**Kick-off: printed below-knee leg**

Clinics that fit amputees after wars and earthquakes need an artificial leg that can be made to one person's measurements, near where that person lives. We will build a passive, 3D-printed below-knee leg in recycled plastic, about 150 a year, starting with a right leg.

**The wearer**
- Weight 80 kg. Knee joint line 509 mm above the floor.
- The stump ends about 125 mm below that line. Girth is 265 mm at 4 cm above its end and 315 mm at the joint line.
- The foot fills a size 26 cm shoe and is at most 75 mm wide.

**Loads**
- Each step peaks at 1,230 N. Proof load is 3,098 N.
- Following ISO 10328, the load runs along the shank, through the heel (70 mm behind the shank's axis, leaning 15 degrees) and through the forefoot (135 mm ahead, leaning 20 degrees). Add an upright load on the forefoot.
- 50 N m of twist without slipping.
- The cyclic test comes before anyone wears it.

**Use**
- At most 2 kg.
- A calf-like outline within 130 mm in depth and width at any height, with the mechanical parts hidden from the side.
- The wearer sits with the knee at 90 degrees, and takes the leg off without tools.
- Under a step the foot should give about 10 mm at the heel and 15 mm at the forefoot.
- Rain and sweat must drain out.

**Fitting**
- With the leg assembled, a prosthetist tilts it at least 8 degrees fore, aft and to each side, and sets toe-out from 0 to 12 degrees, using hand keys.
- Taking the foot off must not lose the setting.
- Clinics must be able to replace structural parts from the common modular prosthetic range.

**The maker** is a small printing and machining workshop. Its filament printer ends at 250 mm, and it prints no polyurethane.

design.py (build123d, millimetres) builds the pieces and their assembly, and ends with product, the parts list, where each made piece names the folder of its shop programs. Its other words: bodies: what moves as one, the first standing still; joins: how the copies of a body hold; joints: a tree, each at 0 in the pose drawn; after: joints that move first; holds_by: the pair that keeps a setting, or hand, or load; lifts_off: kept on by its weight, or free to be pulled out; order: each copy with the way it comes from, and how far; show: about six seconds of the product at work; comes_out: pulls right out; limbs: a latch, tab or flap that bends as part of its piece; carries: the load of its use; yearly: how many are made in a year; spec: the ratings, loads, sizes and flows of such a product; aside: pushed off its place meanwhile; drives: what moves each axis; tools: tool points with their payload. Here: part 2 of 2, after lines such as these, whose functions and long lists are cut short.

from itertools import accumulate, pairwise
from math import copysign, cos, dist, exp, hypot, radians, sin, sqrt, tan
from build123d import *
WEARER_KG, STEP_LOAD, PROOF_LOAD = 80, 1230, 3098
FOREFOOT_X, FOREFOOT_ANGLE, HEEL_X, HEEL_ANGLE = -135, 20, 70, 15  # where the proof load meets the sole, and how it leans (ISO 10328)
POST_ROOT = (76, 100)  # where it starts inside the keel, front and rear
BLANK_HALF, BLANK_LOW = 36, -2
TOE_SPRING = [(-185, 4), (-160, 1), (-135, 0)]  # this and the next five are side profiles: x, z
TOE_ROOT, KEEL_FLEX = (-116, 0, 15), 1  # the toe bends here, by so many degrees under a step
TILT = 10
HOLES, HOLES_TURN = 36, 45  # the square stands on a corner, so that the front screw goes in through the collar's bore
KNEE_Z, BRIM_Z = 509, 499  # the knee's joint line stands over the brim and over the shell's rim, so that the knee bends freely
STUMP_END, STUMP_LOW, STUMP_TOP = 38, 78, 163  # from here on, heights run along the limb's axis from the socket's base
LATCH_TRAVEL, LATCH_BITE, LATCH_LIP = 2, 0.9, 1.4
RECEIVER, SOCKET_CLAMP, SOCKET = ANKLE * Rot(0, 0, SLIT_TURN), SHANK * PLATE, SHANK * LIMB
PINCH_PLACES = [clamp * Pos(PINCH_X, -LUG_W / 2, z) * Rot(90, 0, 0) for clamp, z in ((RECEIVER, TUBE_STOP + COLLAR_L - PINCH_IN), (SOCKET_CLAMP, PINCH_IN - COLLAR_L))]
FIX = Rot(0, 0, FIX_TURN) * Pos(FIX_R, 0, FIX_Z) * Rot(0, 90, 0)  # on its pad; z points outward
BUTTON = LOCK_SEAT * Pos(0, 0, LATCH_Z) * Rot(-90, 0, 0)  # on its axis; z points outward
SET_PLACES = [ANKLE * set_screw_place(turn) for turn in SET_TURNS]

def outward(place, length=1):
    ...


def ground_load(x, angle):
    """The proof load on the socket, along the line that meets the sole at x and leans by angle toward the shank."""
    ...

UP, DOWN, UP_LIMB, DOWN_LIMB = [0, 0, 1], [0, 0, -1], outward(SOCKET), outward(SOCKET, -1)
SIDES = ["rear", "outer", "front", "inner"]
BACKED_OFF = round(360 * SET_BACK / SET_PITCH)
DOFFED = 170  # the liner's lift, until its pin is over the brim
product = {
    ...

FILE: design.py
    "order": [
        {"group": "foot", "steps": [
            {"put": ["Foot adapter-1"]},
            {"put": ["Foot-1"], "from": DOWN, "travel": 120},
            {"put": ["Bolt washer-1"], "from": DOWN, "travel": 40},
            {"put": ["Lock washer-1"], "from": DOWN, "travel": 40},
            {"put": ["Foot bolt-1"], "from": DOWN, "travel": 60},
        ]},
        {"group": "liner", "steps": [{"put": ["Liner-1"]}, {"put": ["Liner pin-1"], "from": DOWN_LIMB, "travel": 15}]},
        {"put": ["Socket-1"]},
        {"put": ["Shell insert-1"], "from": outward(SOCKET * FIX), "travel": 15},
        {"put": ["Lock body-1", "Lock latch-1"], "from": UP_LIMB, "travel": 160},
        {"put": ["Lock button-1"], "from": outward(SOCKET * BUTTON), "travel": 30},
        {"put": ["Socket clamp-1"], "from": DOWN_LIMB, "travel": 20},
        {"put": [f"Socket screw-{k}" for k in range(1, 5)], "from": DOWN_LIMB, "travel": 60},
        {"put": ["Pylon-1"], "from": DOWN, "travel": 40},
        {"put": ["Pinch screw-2"], "from": outward(PINCH_PLACES[1]), "travel": 30},
        {"put": ["Receiver clamp-1"], "from": DOWN, "travel": 40},
        {"put": ["Pinch screw-1"], "from": outward(PINCH_PLACES[0]), "travel": 30},
        {"put": ["Calf shell-1"], "from": DOWN, "travel": 340},
        {"put": ["Shell screw-1"], "from": outward(SOCKET * FIX), "travel": 20},
        # The foot comes off again at the pyramid: two neighbouring set screws free it, and the alignment is kept
        {"put": ["@foot"], "from": DOWN, "travel": 30},
        *[{"put": [f"Set screw-{k}"], "from": outward(place), "travel": 60} for k, place in enumerate(SET_PLACES, 1)],
        {"put": ["@liner"], "from": UP_LIMB, "travel": DOFFED, "aside": {copy: outward(SOCKET * BUTTON, -LATCH_TRAVEL) for copy in ("Lock latch-1", "Lock button-1")}},
    ],
    # Only the toe's bending is listed; the whole frame gives too, 3.5 mm at the forefoot and 1 mm at the heel in a step
    "limbs": [{"name": "keel flex", "of": "Foot-1", "box": [[TOE_SPRING[0][0], -BLANK_HALF, BLANK_LOW], [TOE_ROOT[0], BLANK_HALF, POST_ROOT[0]]], "at": list(TOE_ROOT), "axis": [0, 1, 0], "range": [0, KEEL_FLEX], "holds_by": "load"}],
    "show": [
        # The wearer presses the button, draws the stump out, and steps in again
        {"move": {"lock release": LATCH_TRAVEL}, "seconds": 0.2},
        {"move": {"doffing": DOFFED}, "seconds": 0.7},
        {"move": {"doffing": 0}, "seconds": 0.7},
        {"move": {"lock release": 0}, "seconds": 0.2},
        # The prosthetist backs the screws off, aligns the leg and locks it
        {"move": {f"{side} screw": BACKED_OFF for side in SIDES}, "seconds": 0.3},
        {"move": {"ankle.tilt": TILT}, "seconds": 0.4},
        {"move": {"ankle.tilt": -TILT}, "seconds": 0.7},
        {"move": {"ankle.tilt": 0}, "seconds": 0.4},
        {"move": {"ankle.lean": TILT}, "seconds": 0.4},
        {"move": {"ankle.lean": -TILT}, "seconds": 0.7},
        {"move": {"ankle.lean": 0}, "seconds": 0.4},
        {"move": {"toe-out": -25}, "seconds": 0.4},
        {"move": {"socket rotation": 50}, "seconds": 0.6},
        {"move": {"toe-out": 0, "socket rotation": 0}, "seconds": 0.4},
        {"move": {f"{side} screw": 0 for side in SIDES}, "seconds": 0.3},
        # A step: the toe gives and springs back
        {"move": {"keel flex": KEEL_FLEX}, "seconds": 0.4},
        {"move": {"keel flex": 0}, "seconds": 0.3},
    ],
    "tools": [{"on": "Socket-1", "at": list((SOCKET * Pos(0, 0, STUMP_END)).position), "payload_kg": WEARER_KG}],
    "carries": [{"on": ["Liner-1"], "newtons": STEP_LOAD}],  # the stump bears on the liner, and the wearer keeps the leg upright
    "spec": {
        "grams": 1500,
        "size": [260, None, BRIM_Z],
        "mates": [["Socket clamp-1", f"holes {HOLES}"]],
        # The proof load along the shank, on the heel, on the forefoot, and upright over the forefoot; the last takes the foot to 40 MPa of its 48, at the stem's tip
        "loads": [ground_load(0, 0), ground_load(HEEL_X, HEEL_ANGLE), ground_load(FOREFOOT_X, FOREFOOT_ANGLE), ground_load(FOREFOOT_X, 0)],
    },
}
